We keep losing orders from small materials and food-testing labs that want a benchtop vacuum drying oven. They dry powders, small parts and samples that would spoil in a hot-air oven, mostly wet with water, and wipe the inside with alcohol afterwards. They bring their own pump, with a KF25 flange, and let air or nitrogen back in through a 9.5 mm bore hose. Supply is 220 V through an ordinary IEC cord on a 10 A socket. Please design one for 800 a year.

It has to fit a space 850 mm wide, 650 deep and 620 high, with everything that sticks out, and two people must be able to lift it, so 85 kg at most. I want five levels of trays with 0.65 m² between them, 4 kg on each, and every tray must come right out. Some customers will leave trays out to fit taller jars. It should reach 220 °C within two hours and 1 mbar with a decent pump, and lose no more than 2 kPa a day once shut off. People want to watch the load while it dries. Closing it is a one-hand job, 80 N at most. The cabinet's outside stays below 70 °C, and if the temperature control fails, something independent must cut the heat.

It will sell at about €3,900, so aim to build it for €1,700. We weld, machine, wire and assemble here, and have the usual suppliers for castings, mouldings in plastic and rubber, sheet work, pressings, extrusions, springs, glass, circuit boards and coatings.

## Design

**What the atmosphere and the heat ask**

Full vacuum puts 0.101 N/mm² on every wall. On a window over a 419 × 356 mm mouth that is 0.101 × 419 × 356 = 15 kN. I rate the oven for 250 °C, above the 220 asked. 316L stainless then yields at about 127 MPa, so I aim for 85 MPa, a margin of 1.5.

**1. A box that does not cave in**

Five trays of 406 × 362 mm suit a chamber 419 wide, 368 deep and 356 high.

- A cylinder carries vacuum better. Round the five trays alone it needs √(406² + 258²) = 481 mm inside. With 3 mm walls, 60 mm each way for heaters and insulation, and 32 mm feet, that makes 639, over the 620 allowed.
- A plain flat-walled box needs about 0.375 × 0.101 × 356² / 85 = 56 = t², so 8 mm plate. Its five walls weigh 46 kg. With about 46 kg for the rest of the oven, that breaks the 85 kg limit.
- I choose 3 mm walls with stiffeners outside. A belt of 120 × 35 mm channel runs round the middle and two 50 × 35 ribs stand on the back. The widest bare strip is 118 mm: 0.101 × 118² / (2 × 3²) = 78 MPa.

Two folded halves, a flat back and a front rim are welded together. A deep-drawn box would put large press tools on only 800 a year, so cost decides for folding.

**2. A window that seals itself**

The load must be seen, so the door's closing face is glass. Fixed rigidly in the door, the pane would pass its load into thin sheet, hinges and latch, and would sit only as square as the hinges. Instead it floats on four shoulder screws, 3 mm inward and 1.9 mm outward. Four springs of about 33.5 N lay it on the gasket, and the atmosphere then presses it through the gasket on the chamber's rim. About 1.54 m of rim, 10 mm wide, takes 15 kN at roughly 1 MPa.

The pane is 12.7 mm tempered glass: 0.36 × 0.101 × 364² / 12.7² = 30 MPa. At 10 mm it would see 48 MPa, which leaves almost nothing of the 50 I allow. A separate 3 mm guard pane keeps fingers off it. The lights sit between the panes, outside the vacuum.

If gas comes in too fast, the pane lifts at about 134 N / (419 × 356 mm²) = 0.9 kPa.

**3. One hand on the latch**

The latch holds only the springs. The pane's centre is 266 mm from the hinge and the handle 531, so the keeper sees 134 × 266 / 531 = 67 N. A quarter turn draws a ramped cam behind it.

The door opens 110° to a telescopic stay. Leaning on the open door with 100 N at the handle's axis gives 100 × 531 / 91 = 584 N in a stay rated for 1,000. Its cabinet end is anchored to the base, not just the front sheet.

**4. Heat through the walls, not the trays**

Heated trays would need live connections inside the vacuum and could not simply be pulled out. I clamp nine mica pads outside five walls: 700 W on the sides, 480 below, 220 above and 100 behind. That makes 1,500 W, or 6.8 A. Trays are 1.5 mm aluminium, which spreads heat well. Their guides lie flat on the hot walls and give ten places at 30.5 mm pitch, so trays can be moved or left out for jars.

One solid-state relay drives all nine pads. Separate control for the floor would even out the temperatures; I left it out for cost, which the floor's heat does not allow.

A Pt100 in a closed well reads the chamber. A capillary thermostat, its phial on the back wall, cuts the heaters independently.

**5. A hot box in a cool cabinet**

The chamber's width grows about 425 × 16.5×10⁻⁶ × 230 = 1.6 mm. Four pins in radial slots keep the mouth centred while it grows, and eight shoulder screws in holes with 2 mm of float hold it. Mica discs 6 mm thick part its flange from the front sheet. At the rear, two thin legs bend as it lengthens.

Mineral wool lines the cabinet round a still-air jacket. A partition keeps the electrics in a louvred bay 140 mm wide. Opening its side panel breaks both mains poles.

**6. Lines to pump and gas**

Two screw valves with a 6.5 mm seat bore and 4.5 mm lift serve pump and vent. The rear carries a KF25 flange and a hose barb. Tubes and valve bodies are 316L, seats PEEK and stem rings FKM.

**Making it**

- Cabinet, door pan and covers: DC01 sheet, laser cut or punched, mostly folded, and powder coated. Hinge backings are S355.
- Chamber: 316L, laser cut, folded, TIG welded and passivated, with halves and rim polished. The rim is one piece, so no seam crosses the seal.
- Stiffeners, clamp plates and door liner: folded or flat 304.
- Valves, stubs, ports, spindle and pane spools: turned, some then milled.
- Handle neck: investment cast aluminium, finished by machining. Grip, knobs, dial and controller housing: injection moulded, with draft and even walls.
- Door gasket, feet and key mat: moulded rubber.
- Heater mica: die-cut or laser-cut sheet, with FeCrAl wire wound on notched cards.
- Bought: both panes, gauge, thermostat, relay, power supply, probe, display, switches, door stay, wool, compression fittings and fasteners.

**Putting it together**

1. Weld and coat the cabinet; fit feet, wool and two runners.
2. Weld the chamber, leak-test it, then clamp on the pads.
3. Slide it in from behind until its pins find their slots. Screw the flange, set the legs, and draw the heater leads out through the partition's hand holes.
4. Fit electrics, instruments, valves and tubes.
5. Close the service panel, port panel and insulated back cover.
6. Press in the gasket and slide in the trays.
7. Build and hang the door, align it at the hinge bolts, fit the stay and plug in the light.
8. Test earthing, insulation, leakage and calibration.

**Check against the brief**

| Target | Verdict |
|---|---|
| 850 × 650 × 620 mm | Met for the oven alone: 746 × 584 × 552 over latch, plug, handle and pump flange; the bends of pump line, hose and cord are still to be laid out in the 66 mm left behind |
| 85 kg | To be weighed: the pieces add up to about 73 kg, or roughly 76 with the third pane and heavier channel that it needs |
| Five levels, 0.65 m² | Met: 5 × 0.403 × 0.359 = 0.72 m² |
| 4 kg a tray | Met at the ledges: rated 5 kg; even with load and tray, 57 N, all on one side, the 1 mm ledge sees 24 MPa. The aluminium tray's own sag and creep at 250 °C remain to be worked out |
| Trays come out, room for jars | Met: door opens 110°, ten places |
| 220 °C in two hours | To be tested: a 2 °C/min ramp takes 100 minutes |
| 1 mbar; 2 kPa a day | To be tested |
| Load visible | Met by the 390 × 322 mm window, not by its lights: between a guard pane at 103 °C and a hotter sealing pane they pass the usual 85 °C of LED strips, and must be moved or cooled |
| 80 N, one hand | To be tested; 67 N at the keeper, with a 118 mm lever |
| Outside below 70 °C | Missed at the window, about 103 °C by estimate; the rest to be tested |
| Independent cut-off | Missed for the floor, which may reach about 500 °C before the limit opens; trip temperature to be tested |
| 220 V, 10 A, IEC cord | Met: 6.9 A, C14 inlet |
| KF25, 9.5 mm hose | Met: 40 mm flange, barb 10.5 mm over its crests |
| Wiped with alcohol | Steel, aluminium, glass and silicone bear it. Open: ethanol ignites at about 363 °C and the floor may reach 370, so it must be capped well below that, and the oven wiped cold and aired dry |
| €1,700 | Not costed, parts and hours still need pricing; folded chamber, bought instruments and single solid-state relay serve it |

**Where it is weakest**

- Stress peaks at the belt's knees and the ribs' ends are estimated at 85 to 89 MPa. Belt and ribs are 304, which yields at about 118 MPa at 250 °C, so the margin there falls to 118 / 89 = 1.33, short of my 1.5. Heavier channel must bring the peaks down to 118 / 1.5 = 79 MPa before release.
- The single solid-state relay lets the floor run at an estimated 350 to 370 °C over its pads when the oven holds 250, so nothing may lie on it. At 370 °C 316L yields at about 111 MPa, only 1.4 times the plain wall's 78. Uneven heating adds local stress at its corners. The floor thermostat called for below must keep it cool enough to yield at no less than 1.5 × 78 = 117 MPa, and the corner stress needs a sum. The first chamber then gets a hot proof test.
- Trays may settle up to 12 °C above the display at 250 °C; the controller needs a correction measured on the trays.
- The guard pane gets too hot to touch. With 250 °C inside, a 25 °C room and heat resistances of about 0.09 m²K/W inside, 0.08 through glass and gap and 0.09 outside, it reaches 25 + 225 × 0.09 / 0.26 = 103 °C. The door needs a third pane and heat-reflecting coatings, to be worked out together with the lights' temperature; the pane adds about 1 kg.
- If the solid-state relay and the power board's overheat relay both stick from cold, or the control board that drives both holds them on, the floor may reach about 500 °C before a limit set at 290 opens. The floor pads need a thermostat of their own to cap the floor in normal running, its setting tested against the two-hour heat-up, and a separate cut-out that senses the floor's hottest spot. The model below still lacks both of these, the third pane, the heat-reflecting coatings, the heavier channel and moved or cooled lights, and can't be released without them.

design.py (build123d, millimetres) builds the pieces and their assembly, and ends with product, the parts list, where each made piece names the folder of its shop programs. Its other words: bodies: what moves as one, the first standing still; joins: how the copies of a body hold; joints: a tree, each at 0 in the pose drawn; stops: copies that meet at the end of a range; loops: pins that close a linkage; followers: pushed along until they touch; springs: their two ends; cables: drawn only; order: each copy with the way it comes from, and how far; show: about six seconds of the product at work; bends: pressed aside as the other moves; carries: the load of its use; yearly: how many are made in a year; spec: the ratings, loads, sizes and flows of such a product; tools: tool points with their payload; harnesses: wires and cables with their ends, holds and runs, cut to length. Part 1 of 6:

FILE: design.py
"""Benchtop vacuum drying oven: 54 litres, 250 C, five heated walls, 220 V, 1,500 W."""

import math

from build123d import *


# ---------------------------------------------------------------- standard sizes
CLEAR = {3: 3.4, 4: 4.5, 5: 5.5, 6: 6.6}
CLINCH = {3: (4.2, 6.3, 1.5), 4: (5.4, 7.9, 2), 5: (6.4, 8.7, 2), 6: (8.7, 11, 4)}  # shank, body, height
PRESS = 0.04  # on the diameter of a pressed pin
EDGE, PANEL_PLAY, WELD_PLAY = 0.5, 0.3, 0.2  # a turned edge's chamfer; on the diameter of a hole for a bush, and for a welded spigot
STANDOFF_D = {3: 4.2}
WASHERS = {4: (9, 4.3, 0.8), 5: (15, 5.3, 2), 8: (16, 8.4, 1.6)}  # ISO 7089, and DIN 7349 for M5: outside, bore, thickness
SHOULDERED = {4: (5.5, 8.5, 2.4, 6), 6: (8, 13, 3.1, 9)}  # DIN 923: shoulder, head, the head's height, the thread's length
FLATS = {4: 7, 5: 8, 6: 10, 8: 13, 12: 18, 16: 24}
R14_D, R14_PITCH, R14_CORE, R14_L, R14_TIGHT = 13.16, 1.337, 11.5, 12, 8  # ISO 7-1 R 1/4 in Rp 1/4, with the stud's length and its depth when tight; the taper is drawn plain
NPT14_D, NPT14_PITCH = 13.72, 1.411  # 1/4 NPT
STUD_L, STUD_FLANGE_D, STUD_FLANGE, STUD_HOLE = 10, 9, 1, 5  # M4 weld stud with a large flange
KF_D, KF_RIM, KF_TAPER, KF_RECESS_D, KF_RECESS, KF_NECK_D, KF_BORE = 40, 3, 15, 26.2, 2.5, 28, 24  # ISO 2861 KF25
RAIL_W, RAIL_H = 35, 7.5  # IEC 60715 top hat

# ---------------------------------------------------------------- cabinet
WIDTH, DEPTH, HEIGHT, FOOT_H = 706, 449, 552, 32  # the door stands 5 beyond the right side
MID_Z = (FOOT_H + HEIGHT) / 2
SHELL_T, SHEET_T, PAN_T, LIP = 1.2, 1, 1.2, 20
FLOOR_Z, CEILING_Z = FOOT_H + PAN_T, HEIGHT - SHEET_T
FOOT_D, FOOT_SOLE_D, FOOT_SOLE_R, FOOT_COLLAR, FOOT_BLEND = 50, 40, 2, 10, 20
FOOT_WEB, FOOT_HOLE, FOOT_WELL, FOOT_CORE_FLOOR, FOOT_CORE, FOOT_CORE_TOP = 8, 6.5, 16, 7, (13, 16), (12, 19.5)
JAMB_LEG, JAMB_REBATE, JAMB_OVER, JAMB_RELIEF = 18, 10, 4, 16
FEET = [(x, y) for y in (28, 422) for x in (161, 661)]
PARTITION_X, PARTITION_Y, PARTITION_LIP = 140, (5, 414), 16
COVER_INSET, COVER_SCREW_INSET, COVER_CORNER, PORT_RETURN, PORT_RETURN_H = 3, 12, 3, 14, 460
COVER_ROWS, COVER_SIDE_ROWS = (FOOT_H + COVER_SCREW_INSET, HEIGHT - COVER_SCREW_INSET), (MID_Z - 110, MID_Z + 110)
PORT_PANEL_SCREWS = [(x, z) for x in (36, 120) for z in COVER_ROWS] + [(COVER_SCREW_INSET, z) for z in COVER_SIDE_ROWS]
BACK_COVER_SCREWS = [(x, z) for x in (160, 414, 668) for z in COVER_ROWS] + [(WIDTH - COVER_SCREW_INSET, z) for z in COVER_SIDE_ROWS]

# ---------------------------------------------------------------- service panel
HATCH_Y, HATCH_W, HATCH_H, HATCH_GAP = 225, 390, 468, 1
PANEL_W, PANEL_H = HATCH_W - 2 * HATCH_GAP, HATCH_H - 2 * HATCH_GAP
PANEL_D, PIVOT_IN, PIVOT_UP, PIVOT_SHOULDER, PIVOT_HOLE, PIVOT_SLOT = 16, 9, 11, 2.7, 6.2, (1.5, 1.5)
PIVOT_DROP = HATCH_H / 2 - PIVOT_UP
PIVOT_D, PIVOT_HEAD, PIVOT_THREAD, PIVOT_RELIEF = 6, (11, 3.5), (4, 5.5), (0.9, 1.2)
LOUVRE_L, LOUVRE_W, LOUVRE_H, LOUVRE_ROWS, LOUVRE_PITCH, LOUVRE_COLUMNS = 70, 10, 4, 15, 25, 160
LATCH_RISE, LATCH_W, LATCH_H, LATCH_T = 174, 26, 82, 4.5
LATCH_CUT, LATCH_CUP, LATCH_PIVOT, LATCH_SCREW = (22, 76), 10, (28, -3), -22
LATCH_LUG, PAWL_W, PAWL_T, PAWL_HEEL, PAWL_LAP, PAWL_PLAY, LATCH_LIFT, PANEL_SWING = 18, 10, 2, 5, 6, 0.2, 60, 90.8
INTERLOCK_IN, INTERLOCK_Z, INTERLOCK_SIZE, INTERLOCK_TABS, INTERLOCK_BUSH = 28, 225, (18, 40, 40), [(0, z) for z in (15, 5, -5, -15)], 12
PLUNGER_D, PLUNGER_TRAVEL, PANEL_BUSH_D = 7, 4, 12

# ---------------------------------------------------------------- chamber
AXIS_X, CHAMBER_W, CHAMBER_D, CHAMBER_H = 428, 419, 368, 356
WALL, CORNER_R, RIM_Y, RIM_W, RIM_BEVEL = 3, 20, -5, 6, 0.8
BOX_PLAY = 1  # on each side: what the folded and welded box may be off its size
RIM_IN = WALL + BOX_PLAY
OUT_W, OUT_H, OUT_R = CHAMBER_W + 2 * WALL, CHAMBER_H + 2 * WALL, CORNER_R + WALL
BACK_Y = RIM_Y + CHAMBER_D + WALL
FLANGE_W, FLANGE_T, BREAK_T, MOUTH_GAP, FLANGE_SCREW_D, FLANGE_SCREW_OUT = 30, 4, 6, RIM_W + 3, 4, 20
# Four pins in radial slots centre the mouth and carry it; it grows 0.8 each way from its axis, and 1.6 backward against two legs that bend.
FLANGE_PITCH, FLANGE_FLOAT, FLANGE_SHOULDER_L, BREAK_D, SLIDE_WASHER = (150, 120), 2, 10, 16, (18, 6, 2)
LOCATOR_D, LOCATOR_SPIGOT_D, LOCATOR_NOSE, LOCATOR_TIP_D = 8, 6, 5, 2
FLANGE_HOLE = SHOULDERED[FLANGE_SCREW_D][0] + 2 * FLANGE_FLOAT
FLANGE_X, FLANGE_Z = OUT_W / 2 + FLANGE_SCREW_OUT, OUT_H / 2 + FLANGE_SCREW_OUT
LONG_FLANGE_SCREWS, SIDE_FLANGE_SCREWS = [(s * FLANGE_PITCH[0], FLANGE_Z) for s in (-1, 1)], [(FLANGE_X, s * FLANGE_PITCH[1]) for s in (-1, 1)]
FLANGE_SCREWS = [(s * x, s * z) for bar in (LONG_FLANGE_SCREWS, SIDE_FLANGE_SCREWS) for s in (1, -1) for x, z in bar]
LOCATORS = [(0, FLANGE_Z), (0, -FLANGE_Z), (FLANGE_X, 0), (-FLANGE_X, 0)]
# Belt and ribs keep the atmosphere's stress under 90 MPa, at the belt's knees and the ribs' horns too; at 250 C their 304 yields at 118, the walls' 316L at 127.
CHANNEL_H, CHANNEL_T, BELT_W, BELT_Y, RIB_W, RIB_WALL, RIB_X = 35, 2, 120, 185, 50, 2.5, 80
HORN_L, HORN_H, SLING_D, SLING_RISE, SLING_X, PLUG_WELD_D = 16, 8, 10, 19, 130, 8
GUSSET_L = (OUT_R + CHANNEL_H - 2 * CHANNEL_T) * math.sqrt(2) + CHANNEL_T * math.cos(math.radians(30)) - OUT_R
LEG_W, LEG_T, LEG_FOOT, LEG_BOLT, LEG_STUDS_Z, LEG_TOP, LEG_SET = 32, 2, 28, 17, (200, 230), 242, 2.5  # its slots give LEG_SET each way
LEG_Y = BACK_Y + CHANNEL_H + STUD_FLANGE
LEG_BOLTS = [(AXIS_X + s * RIB_X, LEG_Y + LEG_BOLT) for s in (-1, 1)]
BEAM_X, BEAM_Y, BEAM_H, BEAM_T, BEAM_NOTCH = (146, 676), (LEG_Y - 4, LEG_Y + 24), 30, 1.5, 16
STUB_X, STUB_L, STUB_D, STUB_SPIGOT_D = 262, 20, 18, 14
BULB_D, BULB_L, BULB_X, BULB_Z = 6, 70, 266, 143
LEAF_W, LEAF_T, LEAF_R, LEAF_NIP, LEAF_ARM, LEAF_HEEL, LEAF_TOE, LEAF_STUD_PITCH = 40, 0.5, 2, 0.5, 20, 6, 5, 24
LEAF_STUDS = [(x, -LEAF_ARM) for x in (-LEAF_STUD_PITCH / 2, LEAF_STUD_PITCH / 2)]
WELL_Z, WELL_D, WELL_IN, WELL_OUT, WELL_COLLAR, WELL_THREAD, WELL_RELIEF, PROBE_CLIP_RISE = 296, 10, 30, 16, 6, (12, 1), (0.8, 2.5), 90  # between the lip of one shelf place and the floor of the next
PROBE_D, PROBE_L, PROBE_PLAY, PROBE_COLLAR, PROBE_TAIL, PROBE_NUT = 6, 44, 0.1, (10, 1.5), 8, (17, 9, 5.5)  # the nut's flats, height and thread
GASKET_IN, GASKET_SIDE, GASKET_CROWN, GASKET_SQUEEZE = 2, RIM_W + 2.5, 10, 1  # the atmosphere squeezes the crown by a fifth, at 1.1 MPa
GASKET_OUT, GASKET_LIP, GASKET_LIP_T, GASKET_FLARE, GASKET_BARB, GASKET_TOE = GASKET_SIDE + 4, 11.3, 1.2, 3, 2, 1.5
HOT_X, WOOL_GAP, WOOL_Y, WOOL_DENT = PARTITION_X + SHEET_T, CHANNEL_H + 5, (SHELL_T + BREAK_T, LEG_Y), 8  # insulation shuts a jacket of still air round the chamber
WOOL_X = (AXIS_X - OUT_W / 2 - WOOL_GAP, AXIS_X + OUT_W / 2 + WOOL_GAP)
WOOL_Z = (MID_Z - OUT_H / 2 - WOOL_GAP, MID_Z + OUT_H / 2 + WOOL_GAP)
WOOL_REAR_X, WOOL_REAR_Z = (HOT_X, WIDTH - LIP - 3), (FOOT_H + LIP + 1, HEIGHT - LIP - 1)  # what passes the rear opening
TUBE_POCKET, LEAD_GROOVE_D, LEAD_WAY_W, LEAD_WAY_DEEP = 28, 5, 24, (10, 18)
RUNNER_W, RUNNER_L, RUNNER_T, RUNNER_LIP, RUNNER_FENCE, RUNNER_Y = 30, 290, 1.2, 8, 14, 228
RUNNER_PLAY, RUNNER_DROP, RUNNER_LEAD, RUNNER_FLARE, RUNNER_NECK = 1.5, 2, 25, 15, 6  # room beside and under the belt; length, angle and straight root of the lead-ins
RUNNER_X, RUNNER_Z = OUT_W / 2 + CHANNEL_H + RUNNER_PLAY + RUNNER_T - RUNNER_W / 2, MID_Z - OUT_H / 2 - CHANNEL_H - RUNNER_DROP

# ---------------------------------------------------------------- heating pads
VOLTS, RESISTIVITY = 220, 1.42e-3  # ohm mm, FeCrAl 25/5
PAD_W, PAD_OFFSET, LONG_PAD, SHORT_PAD, PAD_STUDS, PAD_HOLE = 100, 114, 380, 320, 4, STUD_FLANGE_D + 1
MICA_T, MICA_RIM, MICA_TONGUE, MICA_NECK, MICA_R, WIRE_D, WRAP_R = 0.5, 5, 17, 7, 3, 0.25, 0.3
TAG_T, MICA_FRAME_T = MICA_T + WIRE_D, MICA_T + 2 * WIRE_D
PAD_T = MICA_FRAME_T + 2 * MICA_T
ZONES = {  # a pad's length and watts, and the turns on each arm of its card with their pitch
    "Top": (LONG_PAD, 110, 11, 2.8), "Bottom": (LONG_PAD, 240, 5, 6), "Side": (SHORT_PAD, 175, 8, 3.8), "Back": (SHORT_PAD, 100, 14, 2.1),
}
PAD_ZONES = 2 * ["Top"] + 2 * ["Bottom"] + 4 * ["Side"] + ["Back"]
WIRE_LANE, WIRE_LAP, CARD_NOTCH, CARD_PLAY = 11, 20, (0.8, 1.5), 0.3
TAG_IN, TAG_Y, TAG_W, TAG_FOOT, TAG_TOP, TAG_WINDOW, PAD_LEAD_Z = 9, 4.5, 4, 44, 8.5, (5.5, 3.5), 6.5
CAP_L, CAP_W, CAP_H, CAP_HOOD, CAP_EAR, CAP_STUD_IN, CAP_TUNNEL, CAP_BARRIER = 28, 18, 9.5, 15, 3.5, 22, (12.5, 14, 7.5), (5.5, 2)
PLATE_T, PLATE_LIP, PLATE_SHORT = 0.8, 8, CAP_L + 2
DISC_SPRING, DISC_T = (12, 4.2), 0.6  # keeps the pads clamped as the mica settles
CLIP_W, CLIP_FOOT, CLIP_RISE, CLIP_EYE, CLIP_CURL, CLIP_ROWS, CLIP_INSET = 8, 12, 15, 4.6, 270, (20, 38), 45
ANCHOR_D, ANCHOR_L, ANCHOR_TOE, ANCHOR_R, ANCHOR_X, ANCHOR_RISE = 6, PAD_OFFSET - BELT_W / 2, 20, 9, 202, 8

# ---------------------------------------------------------------- shelves and racks
SHELF_W, SHELF_D, SHELF_LIP, SHELF_T, SHELF_PITCH, SHELF_COUNT = 406, 362, 13.5, 1.5, 61, 5
SHELF_Z = [182.5 + k * SHELF_PITCH for k in range(SHELF_COUNT)]
SHELF_KG = 5  # rated load of each
GUIDE_T, GUIDE_LEDGE, GUIDE_L, GUIDE_R, GUIDE_Y = 1, 24, 340, 10, 182
GUIDE_H = SHELF_PITCH / 2 + GUIDE_T
UPRIGHT_W, UPRIGHT_T = 8, 4

# ---------------------------------------------------------------- door
DOOR_W, DOOR_H, DOOR_ROOM, DOOR_Y = 566, 506, 27, -58
DOOR_D = DOOR_ROOM + 2 * PAN_T
WINDOW_W, WINDOW_H, WINDOW_R = 390, 322, 14
GUARD_LAP, GUARD_T, TAPE_T, REVEAL_BACK, REVEAL_LIP = 12, 3, 1, 3, 12
REVEAL_D = DOOR_ROOM - GUARD_T - 2 * TAPE_T
REVEAL_X, REVEAL_Y = WINDOW_W / 2 + REVEAL_BACK, WINDOW_H / 2 + REVEAL_BACK
STRIP_W, STRIP_L, STRIP_T, STRIP_RISE, LED_PITCH, LED_COUNT = 10, 276, 1, 22, 15, 18
STRIP_FEED, STRIP_FEED_HOLE = 5 - STRIP_L / 2, 9  # the wires enter from behind
DOOR_POSTS = [(s * 265, y) for s in (-1, 1) for y in (-210, -65, 65, 210)] + [(x, s * 235) for s in (-1, 1) for x in (-100, 100)]
PANE_W, PANE_H, PANE_T, PANE_CHAMFER, PANE_Y = 464, 407, 12.7, 16, -10  # its corners keep pads and spools off the gasket's lip all through the swing
EDGE_PAD_T, EDGE_PAD_L, EDGE_PAD_LAP = 1, 22, 6
SPOOL_D, SPOOL_ROOT_D, SPOOL_CHEEK, SPOOL_WEB, SHOULDER_L = 30, 16, 2, 3, 16
SPOOL_BORES, SHOULDER_WASHER, SHOULDER_SEAT = (13, 6.8, 11), (9, 5.3), 1  # bores for the spring, the screw's shoulder and its head
SPRING_D, SPRING_WIRE, SPRING_L, SPRING_FREE, SPRING_COILS = 12, 1.2, 11, 18, 3  # 33 N each with the door latched
PANE_STAND = PANE_Y - PANE_T - (DOOR_Y + DOOR_D)
PANE_OUT, PANE_IN = PANE_STAND - EDGE_PAD_T - SPOOL_CHEEK, SHOULDER_SEAT + SHOULDER_L - SPRING_L - SPOOL_WEB
SPOOL_OFF = (SPOOL_ROOT_D / 2 + EDGE_PAD_T) * math.cos(math.radians(45)) - PANE_CHAMFER / 2
SPOOLS = [(sx * (PANE_W / 2 + SPOOL_OFF), sy * (PANE_H / 2 + SPOOL_OFF)) for sx, sy in ((1, 1), (-1, 1), (-1, -1), (1, -1))]

# ---------------------------------------------------------------- hinges, handle and light plug
PIN_X, PIN_Y, PIN_D, PIN_L, PIN_EDGE = 694, -48, 10, 16, 8
HINGE_W, HINGE_T, HINGE_GAP, HINGE_CORNER_R, HINGE_BLEND = 52, 5, 1, 2, 0.4
HINGE_LEAF, HINGE_BOLT_DROP, HINGE_BOLT_PITCH, PIN_PLAY, END_PLAY = 40, 24, 28, 0.1, 0.4
HINGE_RISE, HINGE_MID = DOOR_H / 2 + HINGE_GAP, PIN_EDGE - HINGE_W / 2
HINGE_BOLTS = [(PIN_X + HINGE_MID + s * HINGE_BOLT_PITCH / 2, MID_Z + up * (HINGE_RISE - HINGE_BOLT_DROP)) for up in (-1, 1) for s in (-1, 1)]
BLOCK_W, BLOCK_H, BLOCK_CHAMFER, HINGE_BUSH_D, HINGE_BOLT_D, HINGE_HOLE = 24, 18, 1.5, 12, 6, 7
BACKING, BACKING_OFF, BACKING_T = (120, 26), (36, 4), 6
# The stay ends the swing 91 from the hinge axis: 100 N on the handle gives 580 N in it, and about as much on the lower pin.
DOOR_SWING, STAY_X, STAY_Y, STAY_L = 110, 574, (DOOR_Y + DOOR_D) / 2, 320
STAY_D, STAY_BORE, STAY_ROD_D, STAY_TUBE_L, STAY_PLUG, STAY_BUFFER, STAY_EYE, STAY_PLAY = 15, 12, 6, 250, 8, (11, 15), (16, 22, 6), 0.1  # the eye's width, reach and thickness
STAY_SCREW_D, STAY_SHOULDER_L, LUG_NOSE, STAY_ANCHOR, STAY_LUG = 6, 8, 10, (20, 110, 12), (40, 50, 5)  # width, length, thickness
STAY_SEAT_Z = FLOOR_Z + STAY_ANCHOR[2]
STAY_OPEN = Vector(STAY_X - STAY_L - PIN_X, STAY_Y - PIN_Y).rotate(Axis.Z, DOOR_SWING) - Vector(STAY_X - PIN_X, STAY_Y - PIN_Y)
STAY_STROKE, STAY_SWING = STAY_OPEN.length - STAY_L, math.degrees(math.atan2(-STAY_OPEN.Y, -STAY_OPEN.X))
STAY_GLAND = STAY_EYE[1] + STAY_TUBE_L - STAY_PLUG
HANDLE_X, HANDLE_Z, HANDLE_TURN = 163, 312, 90
NECK_W, NECK_H, NECK_R, NECK_OUT, NECK_TAIL, TAIL_T, THROAT_R = 27, 32, 10, 33, 40, 5, 14
GRIP_L, GRIP_W, GRIP_TIP_W, GRIP_BELLY, GRIP_T, GRIP_WALL = 134, 30, 26, 24, 12, 2.5
GRIP_R, GRIP_DENT, GRIP_DENTS = 4, 0.6, [(16, 24, -11), (16, 17, -98)]  # thumb rest and label well: width, length, place
GRIP_SCREWS, GRIP_RIBS, GRIP_SCREW_HOLE, GRIP_SCREW_WELL, GRIP_BOSS, NECK_SET_D, NECK_SET_Z = (8.5, -34), (-55, -76), 3.2, 6.5, (5.8, 2.5), 5, 8
SPINDLE_D, SQUARE, LATCH_BUSH_D, BUSH_PROUD = 12, 8, 16, 1
WAVE_WASHER, WAVE_GAP = (17, 12.3), 0.7  # strip of 0.25 waved to 1.2, which presses with 40 N
COLLAR_D, SQUARE_L, CAM_STUD, CAM_RELIEF, CAM_PINCH = 20, 22, (8, 16), (0.9, 1.6), 0.3
CAM_Z, CAM_T, CAM_W, CAM_REACH, CAM_TAIL, CAM_R = -37, 5, 16, 30, 16, 4
CAM_RAMP, CAM_RAMP_Y = [(-CAM_W / 2, -3.5), (3, 0)], 11
SQUARE_PLAY, NOTCH_W, NOTCH_DEEP = 0.05, 5.2, 1
STOP_PIN_D, STOP_PIN_L = 10, 40  # ISO 2338, borne by both skins of the door
CAM_STOP = (CAM_W + STOP_PIN_D) / 2
KEEPER_W, KEEPER_T, KEEPER_LIP, KEEPER_WEB, KEEPER_BOLTS, KEEPER_TOP, KEEPER_BACKING_L = 24, 4, 16, 37, (56, 70), 79, 140
KEEPER_BOLT_D, KEEPER_HOLES = 5, [(0, up) for up in KEEPER_BOLTS]
PLUG_Y, PLUG_Z, PLUG_OUT, PLUG_UP = -43, 112, 20, 22
PLUG_D, PLUG_SEAM_Z, PLUG_SEAM, PLUG_SCREW = 13.5, 12, 0.3, (2.5, 1)  # the joint of its elbow, and the head of the screw that locks it
INLET_ELBOW_Y, INLET_ELBOW_Z, INLET_ELBOW_OUT, INLET_ELBOW_NOSE = 62, 220, 18, 18
SOCKET_HOLE, CONDUIT_SEAT_D, CONDUIT_SEAT = 16.2, 7.2, 11  # for a GX16 socket and 7 mm conduit

# ---------------------------------------------------------------- control column
COLUMN_X = 70
GAUGE_Z, GAUGE_D, GAUGE_FACE_D, GAUGE_PROUD, GAUGE_BOSS_W, GAUGE_BOSS_DROP = 487, 76, 69, 4, 26, 42
GAUGE_LCD, GAUGE_LCD_RISE, GAUGE_KEY, GAUGE_KEYS = (57, 23), 2, (14.5, 8.5), [(-13, -19), (13, -19)]
GAUGE_CASE_D, GAUGE_DEEP, GAUGE_STEM_DROP, GAUGE_SCREWS, GAUGE_CLAMP, ADAPTER_AT, ADAPTER_L = 72, 32, 35, [(-22, 0), (22, 0)], (81, 20), 42, 32
GAUGE_CLAMP_T, GAUGE_DRAW = 2, 1
GAUGE_CLAMP_Z = -GAUGE_DEEP - GAUGE_DRAW - GAUGE_CLAMP_T
CONTROL_Z, BEZEL_W, BEZEL_T, BEZEL_R, FASCIA_W, FASCIA_R, FILM_T = 374, 96, 5, 1.5, 88, 1, 0.5
CONTROL_CUT = 92  # IEC 61554 cut-out for a 96 square instrument
LCD_WINDOW, LCD_RISE, KEY_SIZE, KEY_R, KEY_PLAY, KEY_PROUD = (61, 40), 11.5, (12.5, 11), 2.5, 0.3, 0.7
KEYS = [(x, -31.5) for x in (-30.5, 0, 15.25, 30.5)]
MOULD_T, BOARD_T, CONTROL_BOARD, CONTROL_BOARD_Z, CONTROL_DEEP, LCD_SIZE = 2, 1.6, (72, 84), -4, 30, (66, 44)
CONTROL_BOSSES = [(x, y) for x in (-30, 30) for y in (-17, 38)]
CONTROL_POSTS, CONTROL_POST_END = [(x, y) for x in (-41, 41) for y in (-16, 16)], -9
RIB_T, ROOT_R, INSIDE_R, BEZEL_RIM, BEZEL_RIBS, FINGER_W, FINGER_L = 1.2, 0.6, 1.2, 1.9, (-24, 24), 4, 3
BOARD_BOSS, COVER_POST, COVER_HOLE, BOARD_HOLE, NICHE_L, NICHE_W, NICHE_R = (4.5, 1.7), (5.5, 2.3), 3.2, 2.4, 21, 8, 3.5
COVER_R, VENT_SLOT, VENT_PITCH, VENTS, VENT_RISE = 4.5, (3, 22), 7, 7, 26
PLUG_WINDOW, PLUG_WINDOW_Y, CONTROL_PLUGS = (56, 18), -4, (15, -15)
KEY_MAT, KEY_SWITCH_H, KEY_WEB, KEY_SKIRT, KEY_PLUNGER_D, KEY_GAP = (80, 17), 5, 0.5, 1.5, 4, 0.4
OVERLAY_W, OVERLAY_H, OVERLAY_R, OVERLAY_Z = 117, 220, 5, 176.5
DIAL_X, DIAL_Z, DIAL_D, DIAL_OUT, RING_D, RING_H, RING_FLOOR = 50, 99, 43, 20, 52, 5, 1.5
TICKS, TICK_START, TICK_STEP, TICK_BOLD, TICK_OFF, DIAL_RANGE = 28, -20, 8.3, 5, -66, (-110, 156)
TICK_R, TICK_L, TICK_CUTTER_R, TICK_DEEP, BOLD_DEEP = 17.5, 3, 0.6, 0.25, 0.5
THERMOSTAT_SCREWS, THERMOSTAT_DEEP, DIAL_SHAFT_D, DIAL_FLAT, DIAL_SKIRT, DIAL_SEAT = [(-14, 0), (14, 0)], 33, 6, 1.6, 3.5, 7
SWITCH_X, SWITCH_Z, SWITCH_SIZE, ROCKER_W, ROCKER_R, ROCKER_PITCH, ROCKER_TILT = 103.5, 98, (31.5, 26.5), 9, 10.6, 11, 12
DIAL_HOLE, RING_PLAY, RING_INDEX, DIAL_EDGE_R, DIAL_DRAFT = 10, 0.6, (1, 0.5), 1.5, 0.5
SWITCH_CUT, HUB_SLIT, HUB_CLIP = (29, 23), (1.2, 5), (0.4, 3)

# ---------------------------------------------------------------- valves and tubes
VALVE_Z = (247, 167)  # vacuum, vent
ROSE_D, ROSE_RIM, ROSE_CONE, ROSE_T, ROSE_TOP, ROSE_FLATS, KNOB_D, KNOB_RIM, KNOB_TOP = 39, 3, (35, 33), 5, 10, 28, 48.5, (18.5, 21.5), 27.5
KNOB_LOBES, KNOB_NOTCH, KNOB_CROWN, KNOB_STEP, KNOB_DOME_R, KNOB_BLEND, NOTCH_FLANK = 8, (7, 2.5), (17.5, 24.5), 0.4, 55, 0.8, 65
BODY_D, BODY_END, BODY_FLAT, VALVE_NECK_D, VALVE_NECK_TOP, VALVE_BORE, SIDE_PORT_Z = 40, -43, 17.5, 24, 16, 12, -22  # the neck's nut passes over the bonnet's hexagon
SEAT_Z, SEAT_T, SEAT_LAND, SEAT_PRESS, ORIFICE, STEM_D, STEM_PITCH, VALVE_TURNS = -33, 3, 0.8, 0.09, 6.5, 10, 1.5, 3
BONNET_D, BONNET_END, BONNET_TOP, STEM_SHOULDER, STEM_TOP, STEM_END_D, STEM_FLAT, KNOB_SET_Z = 16, 4, 27, 30, 46, 8, 3, 35
BONNET_PITCH, BONNET_FLATS, BONNET_HEX, BONNET_FLOOR, VALVE_NECK_PITCH, SIDE_PORT_DEEP, STEM_FLAT_L = 1, 19, 7, 1, 1.5, 11, 6
BODY_CHAMFER, NECK_THREAD_END, BONNET_RELIEF, BONNET_NOSE_D, STEM_RELIEF, PISTON_LAND, KNOB_SET_D = 3, 2.3, 0.7, 18, 3.5, 4, 4
INSERT_D, INSERT_TOP, INSERT_WAIST, INSERT_KEY, INSERT_FLANK, KNOB_HUB_Z, KNOB_HUB_T, KNOB_WALL = 16, 24.5, (15, 21), 0.6, 2, 10, 2, 3
TUBE_D, TUBE_WALL, TUBE_BEND_R, TUBE_RUN_Y = 10, 1, 20, 422
NIPPLE_D, NIPPLE_PITCH, NIPPLE_L, SOCKET_DEPTH, CONE_L, CONE_ANGLE = 16, 1.5, 12, 10, 5, 12  # 24 degree compression end
TUBE_BORE, SOCKET_R = TUBE_D - 2 * TUBE_WALL, TUBE_D / 2 + 0.05
ELBOW_RISE, ELBOW_REACH, PORT_OUT, PORT_IN, BARB_D = 17, 22, 31, 23, 10.5  # barb for 3/8 inch hose
PORT_HEX, BARB_FLATS, BARBS, BARB_PITCH, BARB_ROOT, BARB_LAND = 6, 22, 3, 6, 1, 0.5
VALVE_MOUTH_Y, GAUGE_MOUTH_Y, STUB_MOUTH_Y = NIPPLE_L - BODY_END, ADAPTER_AT + ADAPTER_L, BACK_Y + STUB_L
ELBOW_MOUTH_Y, PORT_Y = ELBOW_REACH - SIDE_PORT_Z, DEPTH + PAN_T
LINE_Z, LINE_DIP, LINE_SPAN = (*VALVE_Z, GAUGE_Z - GAUGE_STEM_DROP), (3.6, 0, 0), STUB_X - COLUMN_X  # the vacuum line dips, to open between the lips of two shelves
STUBS = [(COLUMN_X + LINE_SPAN * math.cos(math.radians(dip)), z - LINE_SPAN * math.sin(math.radians(dip))) for z, dip in zip(LINE_Z, LINE_DIP)]
PORT_Z = [z + BODY_FLAT + ELBOW_RISE for z in VALVE_Z]
CAPILLARY_D = 1.2
CAPILLARY_Z, PROBE_LEAD_Z = VALVE_Z[1] - (TUBE_D + CAPILLARY_D) / 2, LINE_Z[2] + TUBE_D / 2 + 2

# ---------------------------------------------------------------- electrics: middles on the partition (y, z), and fixing holes about them
SINK, SINK_HOLES, SINK_L, SINK_H, RELAY_HOLES = (330, 360), [(-32, 0), (32, 0)], 80, 40, [(0, -23.8), (0, 23.8)]
SINK_W, SINK_FOOT, SINK_SPINE, SINK_FINS, SINK_TAP, SINK_DRILL = 50, 76, 8, (11, 19, 27), 8, 11
POWER, POWER_HOLES, POWER_BOARD, POWER_STAND = (190, 360), [(x, y) for x in (-45, 45) for y in (-30, 30)], (100, 70), 10
POWER_TERMINALS, POWER_PLUGS = (-18.75, -28), [(41, 14), (-41, 14)]
RELAY_SIZE, RELAY_H, RELAY_TERMINAL, RELAY_TERMINAL_Z, RELAY_CATCH, RELAY_CATCH_Z = (45, 58), 23, (14, 23), 16, (0.5, 12), 11
SUPPLY, SUPPLY_HOLES, SUPPLY_L, SUPPLY_H = (215, 80), [(-43, 0), (43, 0)], 77, 29
RAIL, RAIL_HOLES, RAIL_L, NEUTRALS, LIVES = (290, 184), [(-42, 0), (42, 0)], 100, 4, 3
TERMINALS, TERMINAL_W, TERMINAL_H, TERMINAL_ENTRY, TERMINAL_SCREW, JUMPER_PIN, JUMPER_DEEP = NEUTRALS + LIVES, 6.2, 46, (20, 22), 14, (2, 3), 23
FUNNEL, FUNNEL_D, CLAMP_D = 4, 4.8, 3.2  # the way into a screw clamp
HEATER_BLOCK, HEATER_BLOCK_HOLES, POLES, POLE_PITCH, POLE_ENTRY = (185, 466), [(0, -53), (0, 53)], 12, 8, (9, 8)
GROMMETS, GROMMET_HOLE = [(BELT_Y + s * PAD_OFFSET, 482) for s in (-1, 1)], 16
HAND_HOLE, HAND_HOLE_R, HAND_HOLE_PLAY, GLAND_PLATE, GLAND_SCREWS = (60, 90), 2, 1, (70, 120), [(0, -53), (0, 53)]
HAND_HOLES = [(y, WOOL_Z[1] + HAND_HOLE_PLAY - HAND_HOLE[1] / 2) for y, _ in GROMMETS]
WOOL_PLUG, GROMMET_RISE = [size - 2 * HAND_HOLE_PLAY for size in HAND_HOLE], GROMMETS[0][1] - HAND_HOLES[0][1]
EARTH, LUG_T, WASHER_T = (335, 80), 0.8, 0.8
TIE_L, TIE_W, TIE_H = 20, 5, 3  # lanced bridges for cable ties
TRUNK_TIES, RISER_TIES = [(y, 116) for y in (345, 205, 105)], [(228, 200), (268, 265), (268, 345), (256, 415)]
HEATER_TIES = [(HEATER_BLOCK[0] + s * 68, HEATER_BLOCK[1]) for s in (-1, 1)]
MOUNT_W, MOUNT_T, MOUNT_H, BAND_W, BAND_T, BANDS_Y = 19, 1.5, 4.5, 4.6, 0.3, (150, 265, 380)
TAB, TAB_L = (0.8, 6.3), 8  # IEC 61210 flat tab
INLET_TABS, INLET_DEEP = {"L": (-7, -2), "PE": (0, 2), "N": (7, -2)}, 16  # IEC 60320 C14, seen into its mouth
BREAKER_TABS, BREAKER_DEEP = [(9, 0), (-9, 0)], 32
THERMOSTAT_TABS, SWITCH_TABS, SWITCH_DEEP = [(-9, 14), (9, 14)], [(x, s * ROCKER_PITCH / 2) for s in (1, -1) for x in (-10, 0, 10)], 20
INLET_Z, INLET_CUT, INLET_HOLES, BREAKER_Z = 85, (27.5, 20), [(-20, 0), (20, 0)], 130  # IEC 60320 C14
EAR_T = 3  # fixing ears of the bought units

# ---------------------------------------------------------------- sketches and features
CUT = Mode.SUBTRACT


def level(on):
    return on if isinstance(on, Plane) else Plane.XY.offset(on)


def discs(d, points=((0, 0),), on=0):
    with BuildSketch(level(on)) as sketch:
        with Locations(*points):
            Circle(d / 2)
    return sketch.sketch


def oblongs(w, h, r=0, points=((0, 0),), on=0):
    with BuildSketch(level(on)) as sketch:
        with Locations(*points):
            if r:
                RectangleRounded(w, h, r)
            else:
                Rectangle(w, h)
    return sketch.sketch


def slots(width, travel, angle, points=((0, 0),), on=0):
    """Slots that give so much travel each way."""
    with BuildSketch(level(on)) as sketch:
        with Locations(*points):
            SlotCenterToCenter(2 * travel, width, rotation=angle)
    return sketch.sketch


def hexagon(flats, at=(0, 0), on=0):
    with BuildSketch(level(on)) as sketch:
        with Locations(at):
            RegularPolygon(flats / 2, 6, major_radius=False)
    return sketch.sketch


def outline(points, on=0):
    """A polygon; a third number on a corner is its radius."""
    corners = [p[:2] for p in points]
    clockwise = sum(a[0] * b[1] - b[0] * a[1] for a, b in zip(corners, corners[1:] + corners[:1])) < 0
    with BuildSketch(level(on)) as sketch:
        Polygon(*(corners[::-1] if clockwise else corners), align=None)
        for x, y, radius in (p for p in points if len(p) == 3):
            fillet(sketch.vertices().sort_by_distance((x, y, 0))[0], radius)
    return sketch.sketch


def turned(*points):
    """The half section (r, z) of a round piece."""
    return outline(list(points), Plane.XZ)


def bent(points, t, on, r=None):
    """The section of a sheet along its middle line, with bends of inside radius r, or else t."""
    path, r = [Vector(*p) for p in points], r or t
    ways = [(b - a).normalized() for a, b in zip(path, path[1:])]
    sides = []
    for side in (1, -1):
        out = [Vector(-w.Y, w.X) * (side * t / 2) for w in ways]
        edge = [tuple(path[0] + out[0])[:2]]
        for k in range(1, len(ways)):
            inside = ways[k - 1].cross(ways[k]).Z * side > 0
            corner = path[k] + (out[k - 1] + out[k]) / (1 + ways[k - 1].dot(ways[k]))
            edge.append((corner.X, corner.Y, r if inside else r + t))
        sides.append(edge + [tuple(path[-1] + out[-1])[:2]])
    return outline(sides[0] + sides[1][::-1], on)


def trough(width, floor, tips, t, on):
    """A U section: the outside of its floor at height floor, its legs ending at height tips."""
    half, middle = (width - t) / 2, floor + math.copysign(t / 2, tips - floor)
    return bent([(-half, tips), (-half, middle), (half, middle), (half, tips)], t, on)


def block(xs, ys, zs, mode=Mode.ADD):
    with Locations((min(xs), min(ys), min(zs))):
        Box(*(abs(b - a) for a, b in (xs, ys, zs)), align=Align.MIN, mode=mode)


def about(size, middle=0):
    return middle - size / 2, middle + size / 2


def shifted(points, x, y):
    return [(x + u, y + v) for u, v in points]


def across(y):
    """The upright plane at y, sketched in x and z; it extrudes toward the front."""
    return Plane.XZ.offset(-y)


def pan(w, h, depth, t):
    """A sheet with its face on z = 0 and four flanges folded down, lapped at the corners."""
    with BuildPart() as part:
        extrude(trough(w, 0, -depth, t, Plane.XZ), h / 2 - 2 * t, both=True)
        extrude(trough(h, 0, -depth, t, Plane.YZ), w / 2 - 2 * t, both=True)
        for s in (-1, 1):
            block((s * w / 2, s * (w / 2 - t)), about(h), (-depth, -2 * t - 0.5))
            block(about(w - 2 * t - 0.4), (s * h / 2, s * (h / 2 - t)), (-depth, -2 * t - 0.5))
    return part.part


def ring(outer, inner, height):
    with BuildPart() as part:
        extrude(discs(outer), height)
        extrude(discs(inner), height, mode=CUT)
    return part.part


def boss(outside, pilot, height):
    """A moulded screw boss that hangs from z = 0, with draft and a round root."""
    r, bore, draft = outside / 2, pilot / 2, height * math.tan(math.radians(0.7))
    with BuildPart() as part:
        revolve(turned((0, ROOT_R), (r + 1, ROOT_R), (r + 1, 0), (r + draft, 0, ROOT_R), (r, -height), (bore, -height), (bore - draft, 0, ROOT_R / 2), (0, 0)), Axis.Z)
    return part.part


def rib(length, t, height):
    """A moulded rib along x that hangs from z = 0, with draft and a round root."""
    half = [(t / 2 + 1, ROOT_R), (t / 2 + 1, 0), (t / 2, 0, ROOT_R), (t / 2 - height * math.tan(math.radians(0.7)), -height)]
    with BuildPart() as part:
        extrude(outline(half + [(-y, *rest) for y, *rest in half[::-1]], Plane.YZ), length / 2, both=True)
    return part.part


def cone_r(z):
    """The radius of a compression end's cone, z from its mouth."""
    return SOCKET_R + (CONE_L + z) * math.tan(math.radians(CONE_ANGLE))


def nipple(mouth, way, length=NIPPLE_L):
    """A compression end (r, z): from the thread's relief, over the mouth, to the floor of the tube's socket."""
    r = NIPPLE_D / 2
    steps = [(r - 1.1, -length), (r - 1.1, 2.5 - length), (r, 3.5 - length), (r, -1), (r - 1, 0), (cone_r(0), 0), (SOCKET_R, -CONE_L), (SOCKET_R, -SOCKET_DEPTH)]
    return [(radius, mouth + way * z) for radius, z in steps]


# ---------------------------------------------------------------- cabinet
def make_shell():
    """Front and both sides in one sheet, with returns for the rear covers."""
    m, front = SHELL_T / 2, across(SHELL_T)
    with BuildPart() as part:
        path = [(LIP, DEPTH - m), (m, DEPTH - m), (m, m), (WIDTH - m, m), (WIDTH - m, DEPTH - m), (WIDTH - LIP, DEPTH - m)]
        extrude(bent(path, SHELL_T, FOOT_H), CEILING_Z - FOOT_H)
        for opening in (
            oblongs(OUT_W + 2 * MOUTH_GAP, OUT_H + 2 * MOUTH_GAP, OUT_R + MOUTH_GAP, [(AXIS_X, MID_Z)], front),
            discs(FLANGE_HOLE, shifted(FLANGE_SCREWS, AXIS_X, MID_Z), front),
            slots(LOCATOR_D + PANEL_PLAY, FLANGE_FLOAT, 90, shifted(LOCATORS[:2], AXIS_X, MID_Z), front),
            slots(LOCATOR_D + PANEL_PLAY, FLANGE_FLOAT, 0, shifted(LOCATORS[2:], AXIS_X, MID_Z), front),
            oblongs(STAY_ANCHOR[0] + WELD_PLAY, 2 * (STAY_SEAT_Z - FOOT_H) + WELD_PLAY, 0, [(STAY_X, FOOT_H)], front),
            discs(CLEAR[6], HINGE_BOLTS, front),
            discs(CLEAR[KEEPER_BOLT_D], shifted(KEEPER_HOLES, HANDLE_X, HANDLE_Z), front),
            discs(GAUGE_CASE_D + 0.5, [(COLUMN_X, GAUGE_Z)], front),
            oblongs(GAUGE_BOSS_W + 0.5, GAUGE_BOSS_DROP + 0.5, 1, [(COLUMN_X, GAUGE_Z - GAUGE_BOSS_DROP / 2)], front),
            oblongs(CONTROL_CUT, CONTROL_CUT, 0.5, [(COLUMN_X, CONTROL_Z)], front),
            *column_openings(0, 0, front),
        ):
            extrude(opening, SHELL_T, mode=CUT)
        extrude(oblongs(HATCH_W, HATCH_H, 1, [(HATCH_Y, MID_Z)], Plane.YZ), SHELL_T, mode=CUT)
        extrude(discs(PANEL_BUSH_D + PANEL_PLAY, [(INLET_ELBOW_Y, INLET_ELBOW_Z)], Plane.YZ.offset(WIDTH)), -SHELL_T, mode=CUT)
        extrude(discs(CLINCH[4][0], cover_screws(*COVER_SIDE_ROWS), across(DEPTH)), SHELL_T, mode=CUT)
    return part.part


def column_openings(x, z, on):
    """The holes for valves, thermostat and switch, measured from (x, z)."""
    return (
        discs(VALVE_NECK_D + PANEL_PLAY, [(COLUMN_X - x, v - z) for v in VALVE_Z], on),
        discs(DIAL_HOLE, [(DIAL_X - x, DIAL_Z - z)], on),
        discs(CLEAR[4], shifted(THERMOSTAT_SCREWS, DIAL_X - x, DIAL_Z - z), on),
        oblongs(*SWITCH_CUT, 0, [(SWITCH_X - x, SWITCH_Z - z)], on),
    )


def cover_screws(*rows):
    return [(x, z) for x, z in PORT_PANEL_SCREWS + BACK_COVER_SCREWS if z in rows]


def make_top():
    """Welded on the shell's edge and ground flush."""
    m, flange = SHEET_T / 2, WIDTH - 2 * LIP - 2
    with BuildPart() as part:
        extrude(oblongs(WIDTH, DEPTH, 2 * SHELL_T, [(WIDTH / 2, DEPTH / 2)], CEILING_Z), SHEET_T)
        block(about(flange + 2 * SHEET_T, WIDTH / 2), (DEPTH - 3 * SHEET_T, DEPTH), (CEILING_Z, HEIGHT), CUT)
        path = [(DEPTH - LIP, HEIGHT - m), (DEPTH - m, HEIGHT - m), (DEPTH - m, HEIGHT - LIP)]
        extrude(bent(path, SHEET_T, Plane.YZ.offset(WIDTH / 2)), flange / 2, both=True)
        extrude(discs(CLINCH[4][0], cover_screws(COVER_ROWS[1]), across(DEPTH)), SHEET_T, mode=CUT)
    return part.part


def make_base():
    """A pan, spot-welded inside the shell."""
    m, top, inner = PAN_T / 2, FOOT_H + LIP, SHELL_T + PAN_T / 2
    flange = WIDTH - 2 * LIP - 2
    with BuildPart() as part:
        path = [(inner, top), (inner, FOOT_H + m), (WIDTH - inner, FOOT_H + m), (WIDTH - inner, top)]
        extrude(bent(path, PAN_T, across(DEPTH - 2 * PAN_T - 0.5)), DEPTH - SHELL_T - 4 * PAN_T - 1)
        path = [(inner, top), (inner, FOOT_H + m), (DEPTH - m, FOOT_H + m), (DEPTH - m, top)]
        extrude(bent(path, PAN_T, Plane.YZ.offset(WIDTH / 2)), flange / 2, both=True)
        extrude(discs(CLINCH[6][0], FEET, FOOT_H), PAN_T, mode=CUT)
        extrude(oblongs(STAY_ANCHOR[0] + 2, 2 * (SHELL_T + 3 * PAN_T), 1, [(STAY_X, 0)], FOOT_H), LIP, mode=CUT)
        extrude(discs(CLINCH[5][0], LEG_BOLTS, FOOT_H), PAN_T, mode=CUT)
        extrude(discs(CLINCH[4][0], cover_screws(COVER_ROWS[0]), across(DEPTH)), PAN_T, mode=CUT)
    return part.part


def make_base_beam():
    """Spot welded on the base, it takes the load of the chamber's legs to the rear feet."""
    m, (front, rear), (left, right) = BEAM_T / 2, BEAM_Y, BEAM_X
    with BuildPart() as part:
        extrude(bent([(rear, FLOOR_Z + m), (front + m, FLOOR_Z + m), (front + m, FLOOR_Z + BEAM_H)], BEAM_T, Plane.YZ.offset(left)), right - left)
        extrude(discs(CLEAR[6], LEG_BOLTS, FLOOR_Z), BEAM_T, mode=CUT)
        extrude(oblongs(BEAM_NOTCH, BEAM_NOTCH, 2 * BEAM_T, FEET[2:], FLOOR_Z), BEAM_T, mode=CUT)
    return part.part


PARTITION_M4 = shifted(SINK_HOLES, *SINK) + shifted(RAIL_HOLES, *RAIL) + [screw for hole in HAND_HOLES for screw in shifted(GLAND_SCREWS, *hole)]
PARTITION_M3 = shifted(SUPPLY_HOLES, *SUPPLY) + shifted(HEATER_BLOCK_HOLES, *HEATER_BLOCK)

def tie_bridge(z):
    """One face of a lanced bridge, with ramps of 45 degrees."""
    with BuildPart() as part:
        extrude(outline([(-TIE_L / 2, z), (TIE_H - TIE_L / 2, z + TIE_H), (TIE_L / 2 - TIE_H, z + TIE_H), (TIE_L / 2, z)], Plane.XZ), TIE_W / 2, both=True)
    return part.part


def partition_sheet():
    m = SHEET_T / 2
    x, tip = PARTITION_X + m, PARTITION_X - PARTITION_LIP
    with BuildPart() as part:
        path = [(tip, FLOOR_Z + m), (x, FLOOR_Z + m), (x, CEILING_Z - m), (tip, CEILING_Z - m)]
        extrude(bent(path, SHEET_T, across(PARTITION_Y[1])), PARTITION_Y[1] - PARTITION_Y[0])
    return part.part


def make_partition():
    """Parts the control bay from the hot side and carries the electrics."""
    face, arch, tunnel = Plane.YZ.offset(PARTITION_X), tie_bridge(0), tie_bridge(-SHEET_T)
    with BuildPart() as part:
        add(partition_sheet())
        for d, points in (
            (CLINCH[4][0], PARTITION_M4),
            (CLINCH[3][0], PARTITION_M3),
            (STANDOFF_D[3], shifted(POWER_HOLES, *POWER)),
            (4, [EARTH]),
        ):
            extrude(discs(d, points, face), SHEET_T, mode=CUT)
        extrude(oblongs(*HAND_HOLE, HAND_HOLE_R, HAND_HOLES, face), SHEET_T, mode=CUT)
        with Locations(*map(on_partition, TRUNK_TIES + HEATER_TIES), *(on_partition(tie) * Rot(0, 0, 90) for tie in RISER_TIES)):
            add(arch)
            add(tunnel, mode=CUT)
    return part.part


def make_gland_plate():
    """Shuts a hand hole of the partition, through which the heaters' leads are drawn out, tied and looked over."""
    with BuildPart() as part:
        extrude(oblongs(*GLAND_PLATE, COVER_CORNER), SHEET_T)
        extrude(discs(GROMMET_HOLE, [(0, GROMMET_RISE)]), SHEET_T, mode=CUT)
        extrude(discs(CLEAR[4], GLAND_SCREWS), SHEET_T, mode=CUT)
    return part.part


def make_jamb():
    """A Z section behind each upright edge of the hatch: rebate and pivot bearer."""
    m = SHEET_T / 2
    with BuildPart() as part:
        extrude(bent([(SHELL_T + m, -JAMB_LEG), (SHELL_T + m, -m), (PANEL_D + m, -m), (PANEL_D + m, JAMB_REBATE)], SHEET_T, 0), HATCH_H / 2 + JAMB_OVER, both=True)
        for s in (-1, 1):
            block((PANEL_D - 3 * m, PANEL_D + SHEET_T), (-SHEET_T, JAMB_REBATE), (s * (PIVOT_DROP - JAMB_RELIEF), s * HATCH_H), CUT)
        extrude(discs(CLEAR[4], [(PIVOT_IN, s * PIVOT_DROP) for s in (-1, 1)], across(0)), SHEET_T, mode=CUT)
    return part.part


def make_hinge_backing():
    """Spreads the door's weight and the thrust of its stay over the front."""
    with BuildPart() as part:
        extrude(oblongs(*BACKING, HINGE_CORNER_R, [BACKING_OFF]), BACKING_T)
        extrude(discs(HINGE_BOLT_D, [(s * HINGE_BOLT_PITCH / 2, 0) for s in (-1, 1)]), BACKING_T, mode=CUT)
    return part.part


def make_keeper_backing():
    with BuildPart() as part:
        extrude(oblongs(KEEPER_W, KEEPER_BACKING_L, HINGE_CORNER_R, [(0, KEEPER_WEB)]), BACKING_T)
        extrude(discs(KEEPER_BOLT_D, KEEPER_HOLES), BACKING_T, mode=CUT)
    return part.part


def make_back_cover():
    left, right = PARTITION_X + 0.5, WIDTH - COVER_INSET
    with BuildPart() as part:
        extrude(oblongs(right - left, HEIGHT - FOOT_H - 2 * COVER_INSET, COVER_CORNER, [((left + right) / 2, MID_Z)], across(DEPTH + SHEET_T)), SHEET_T)
        extrude(discs(CLEAR[4], BACK_COVER_SCREWS, across(DEPTH + SHEET_T)), SHEET_T, mode=CUT)
    return part.part


def make_port_panel():
    """Closes the control bay and carries pump port, vent barb, breaker and inlet."""
    m, face, right = PAN_T / 2, across(PORT_Y), PARTITION_X - 2 * PAN_T - 1
    with BuildPart() as part:
        extrude(oblongs(right - COVER_INSET, HEIGHT - FOOT_H - 2 * COVER_INSET, COVER_CORNER, [((right + COVER_INSET) / 2, MID_Z)], face), PAN_T)
        path = [(COLUMN_X, PORT_Y - m), (PARTITION_X - m, PORT_Y - m), (PARTITION_X - m, PORT_Y - PORT_RETURN)]
        extrude(bent(path, PAN_T, MID_Z), PORT_RETURN_H / 2, both=True)
        extrude(discs(CLEAR[4], PORT_PANEL_SCREWS, face), PAN_T, mode=CUT)
        extrude(discs(NIPPLE_D + PANEL_PLAY, [(COLUMN_X, z) for z in PORT_Z], face), PAN_T, mode=CUT)
        extrude(discs(PANEL_BUSH_D + PANEL_PLAY, [(COLUMN_X, BREAKER_Z)], face), PAN_T, mode=CUT)
        extrude(oblongs(*INLET_CUT, 2, [(COLUMN_X, INLET_Z)], face), PAN_T, mode=CUT)
        extrude(discs(CLINCH[3][0], shifted(INLET_HOLES, COLUMN_X, INLET_Z), face), PAN_T, mode=CUT)
    return part.part


def make_foot():
    top, well, web = FOOT_D / 2, FOOT_WELL / 2, FOOT_H - FOOT_WEB
    with BuildPart() as part:
        outside = [(FOOT_SOLE_D / 2, 0, FOOT_SOLE_R), (top - EDGE, FOOT_H - FOOT_COLLAR, FOOT_BLEND), (top, FOOT_H)]
        revolve(turned((well, 0), *outside, (FOOT_HOLE / 2, FOOT_H), (FOOT_HOLE / 2, web), (well - EDGE, web)), Axis.Z)
        revolve(turned(*((r, FOOT_CORE_FLOOR, FOOT_SOLE_R / 2) for r in FOOT_CORE), *((r, FOOT_H) for r in FOOT_CORE_TOP[::-1])), Axis.Z, mode=CUT)
    return part.part


# ---------------------------------------------------------------- service panel
def louvre_hood(z):
    """One face of an inward louvre: open along its upper edge, falling to the other three."""
    with BuildPart() as part:
        extrude(outline([(LOUVRE_W / 2, z), (LOUVRE_W / 2, z - LOUVRE_H), (-LOUVRE_W / 2, z)], Plane.YZ), LOUVRE_L / 2, both=True)
        ends = [(-LOUVRE_L / 2, z), (LOUVRE_H - LOUVRE_L / 2, z - LOUVRE_H), (LOUVRE_L / 2 - LOUVRE_H, z - LOUVRE_H), (LOUVRE_L / 2, z)]
        extrude(outline(ends, Plane.XZ), LOUVRE_W, both=True, mode=Mode.INTERSECT)
    return part.part


def make_service_panel():
    hood, hollow = louvre_hood(-SHEET_T), louvre_hood(0)
    with BuildPart() as part:
        add(pan(PANEL_W, PANEL_H, PANEL_D, SHEET_T))
        with GridLocations(LOUVRE_COLUMNS, LOUVRE_PITCH, 2, LOUVRE_ROWS):
            add(hood)
            add(hollow, mode=CUT)
        extrude(oblongs(*LATCH_CUT, 0, [(0, LATCH_RISE)]), -SHEET_T, mode=CUT)
        extrude(discs(PIVOT_HOLE, [(-PIVOT_DROP, -PIVOT_IN)], Plane.YZ), PANEL_W, both=True, mode=CUT)
    return part.part


def make_pivot_screw():
    (head_d, head_h), (d, length), (floor, flank) = PIVOT_HEAD, PIVOT_THREAD, PIVOT_RELIEF
    r, head, top = d / 2, head_d / 2, PIVOT_SHOULDER + head_h
    with BuildPart() as part:
        stud = [(0, -length), (r - EDGE, -length), (r, EDGE - length), (r, -flank), (r - EDGE, -floor), (r - EDGE, 0)]
        revolve(turned(*stud, (PIVOT_D / 2, 0), (PIVOT_D / 2, PIVOT_SHOULDER), (head, PIVOT_SHOULDER), (head, top - EDGE), (head - EDGE, top), (0, top)), Axis.Z)
        block(about(head_d + 1), about(PIVOT_SLOT[0]), (top - PIVOT_SLOT[1], top), CUT)
    return part.part


def make_latch_body():
    with BuildPart() as part:
        extrude(oblongs(LATCH_W, LATCH_H, 3), LATCH_T)
        fillet(part.edges().group_by(Axis.Z)[-1], 1.5)
        extrude(oblongs(LATCH_CUT[0] - 0.2, LATCH_CUT[1] - 0.2, 1), -LATCH_CUP)
        block(about(16.4), (-35, 36), (2 - LATCH_CUP, LATCH_T), CUT)
        block(about(16.4), (2, 36), (-LATCH_CUP, 0), CUT)
        extrude(discs(9, [(0, LATCH_SCREW)], -LATCH_CUP), 7)
        extrude(discs(4, [(0, LATCH_SCREW)], -LATCH_CUP), 6, mode=CUT)
        extrude(discs(3.1, [LATCH_PIVOT], Plane.YZ), 10.2, both=True, mode=CUT)
    return part.part


def make_latch_lever():
    """The flush lever with its finger tip, and a lug for the pawl."""
    y = LATCH_PIVOT[0]
    with BuildPart() as part:
        extrude(outline([(y + 2, LATCH_T), (-17, LATCH_T), (-31, LATCH_T + 4), (-32, LATCH_T + 1.5), (-17, 0.5), (y + 4, 0.5)], Plane.YZ), 8, both=True)
        extrude(discs(10, [LATCH_PIVOT], Plane.YZ), 8, both=True)
        extrude(discs(3, [LATCH_PIVOT], Plane.YZ), 10, both=True)
        block(about(14), about(9, y), (-LATCH_LUG - 1.5, LATCH_PIVOT[1]))
        block(about(PAWL_W + 0.2), about(9, y), (-LATCH_LUG - 1.5, -LATCH_LUG), CUT)
        extrude(discs(4, [(0, y)], -LATCH_LUG), 9, mode=CUT)
    return part.part
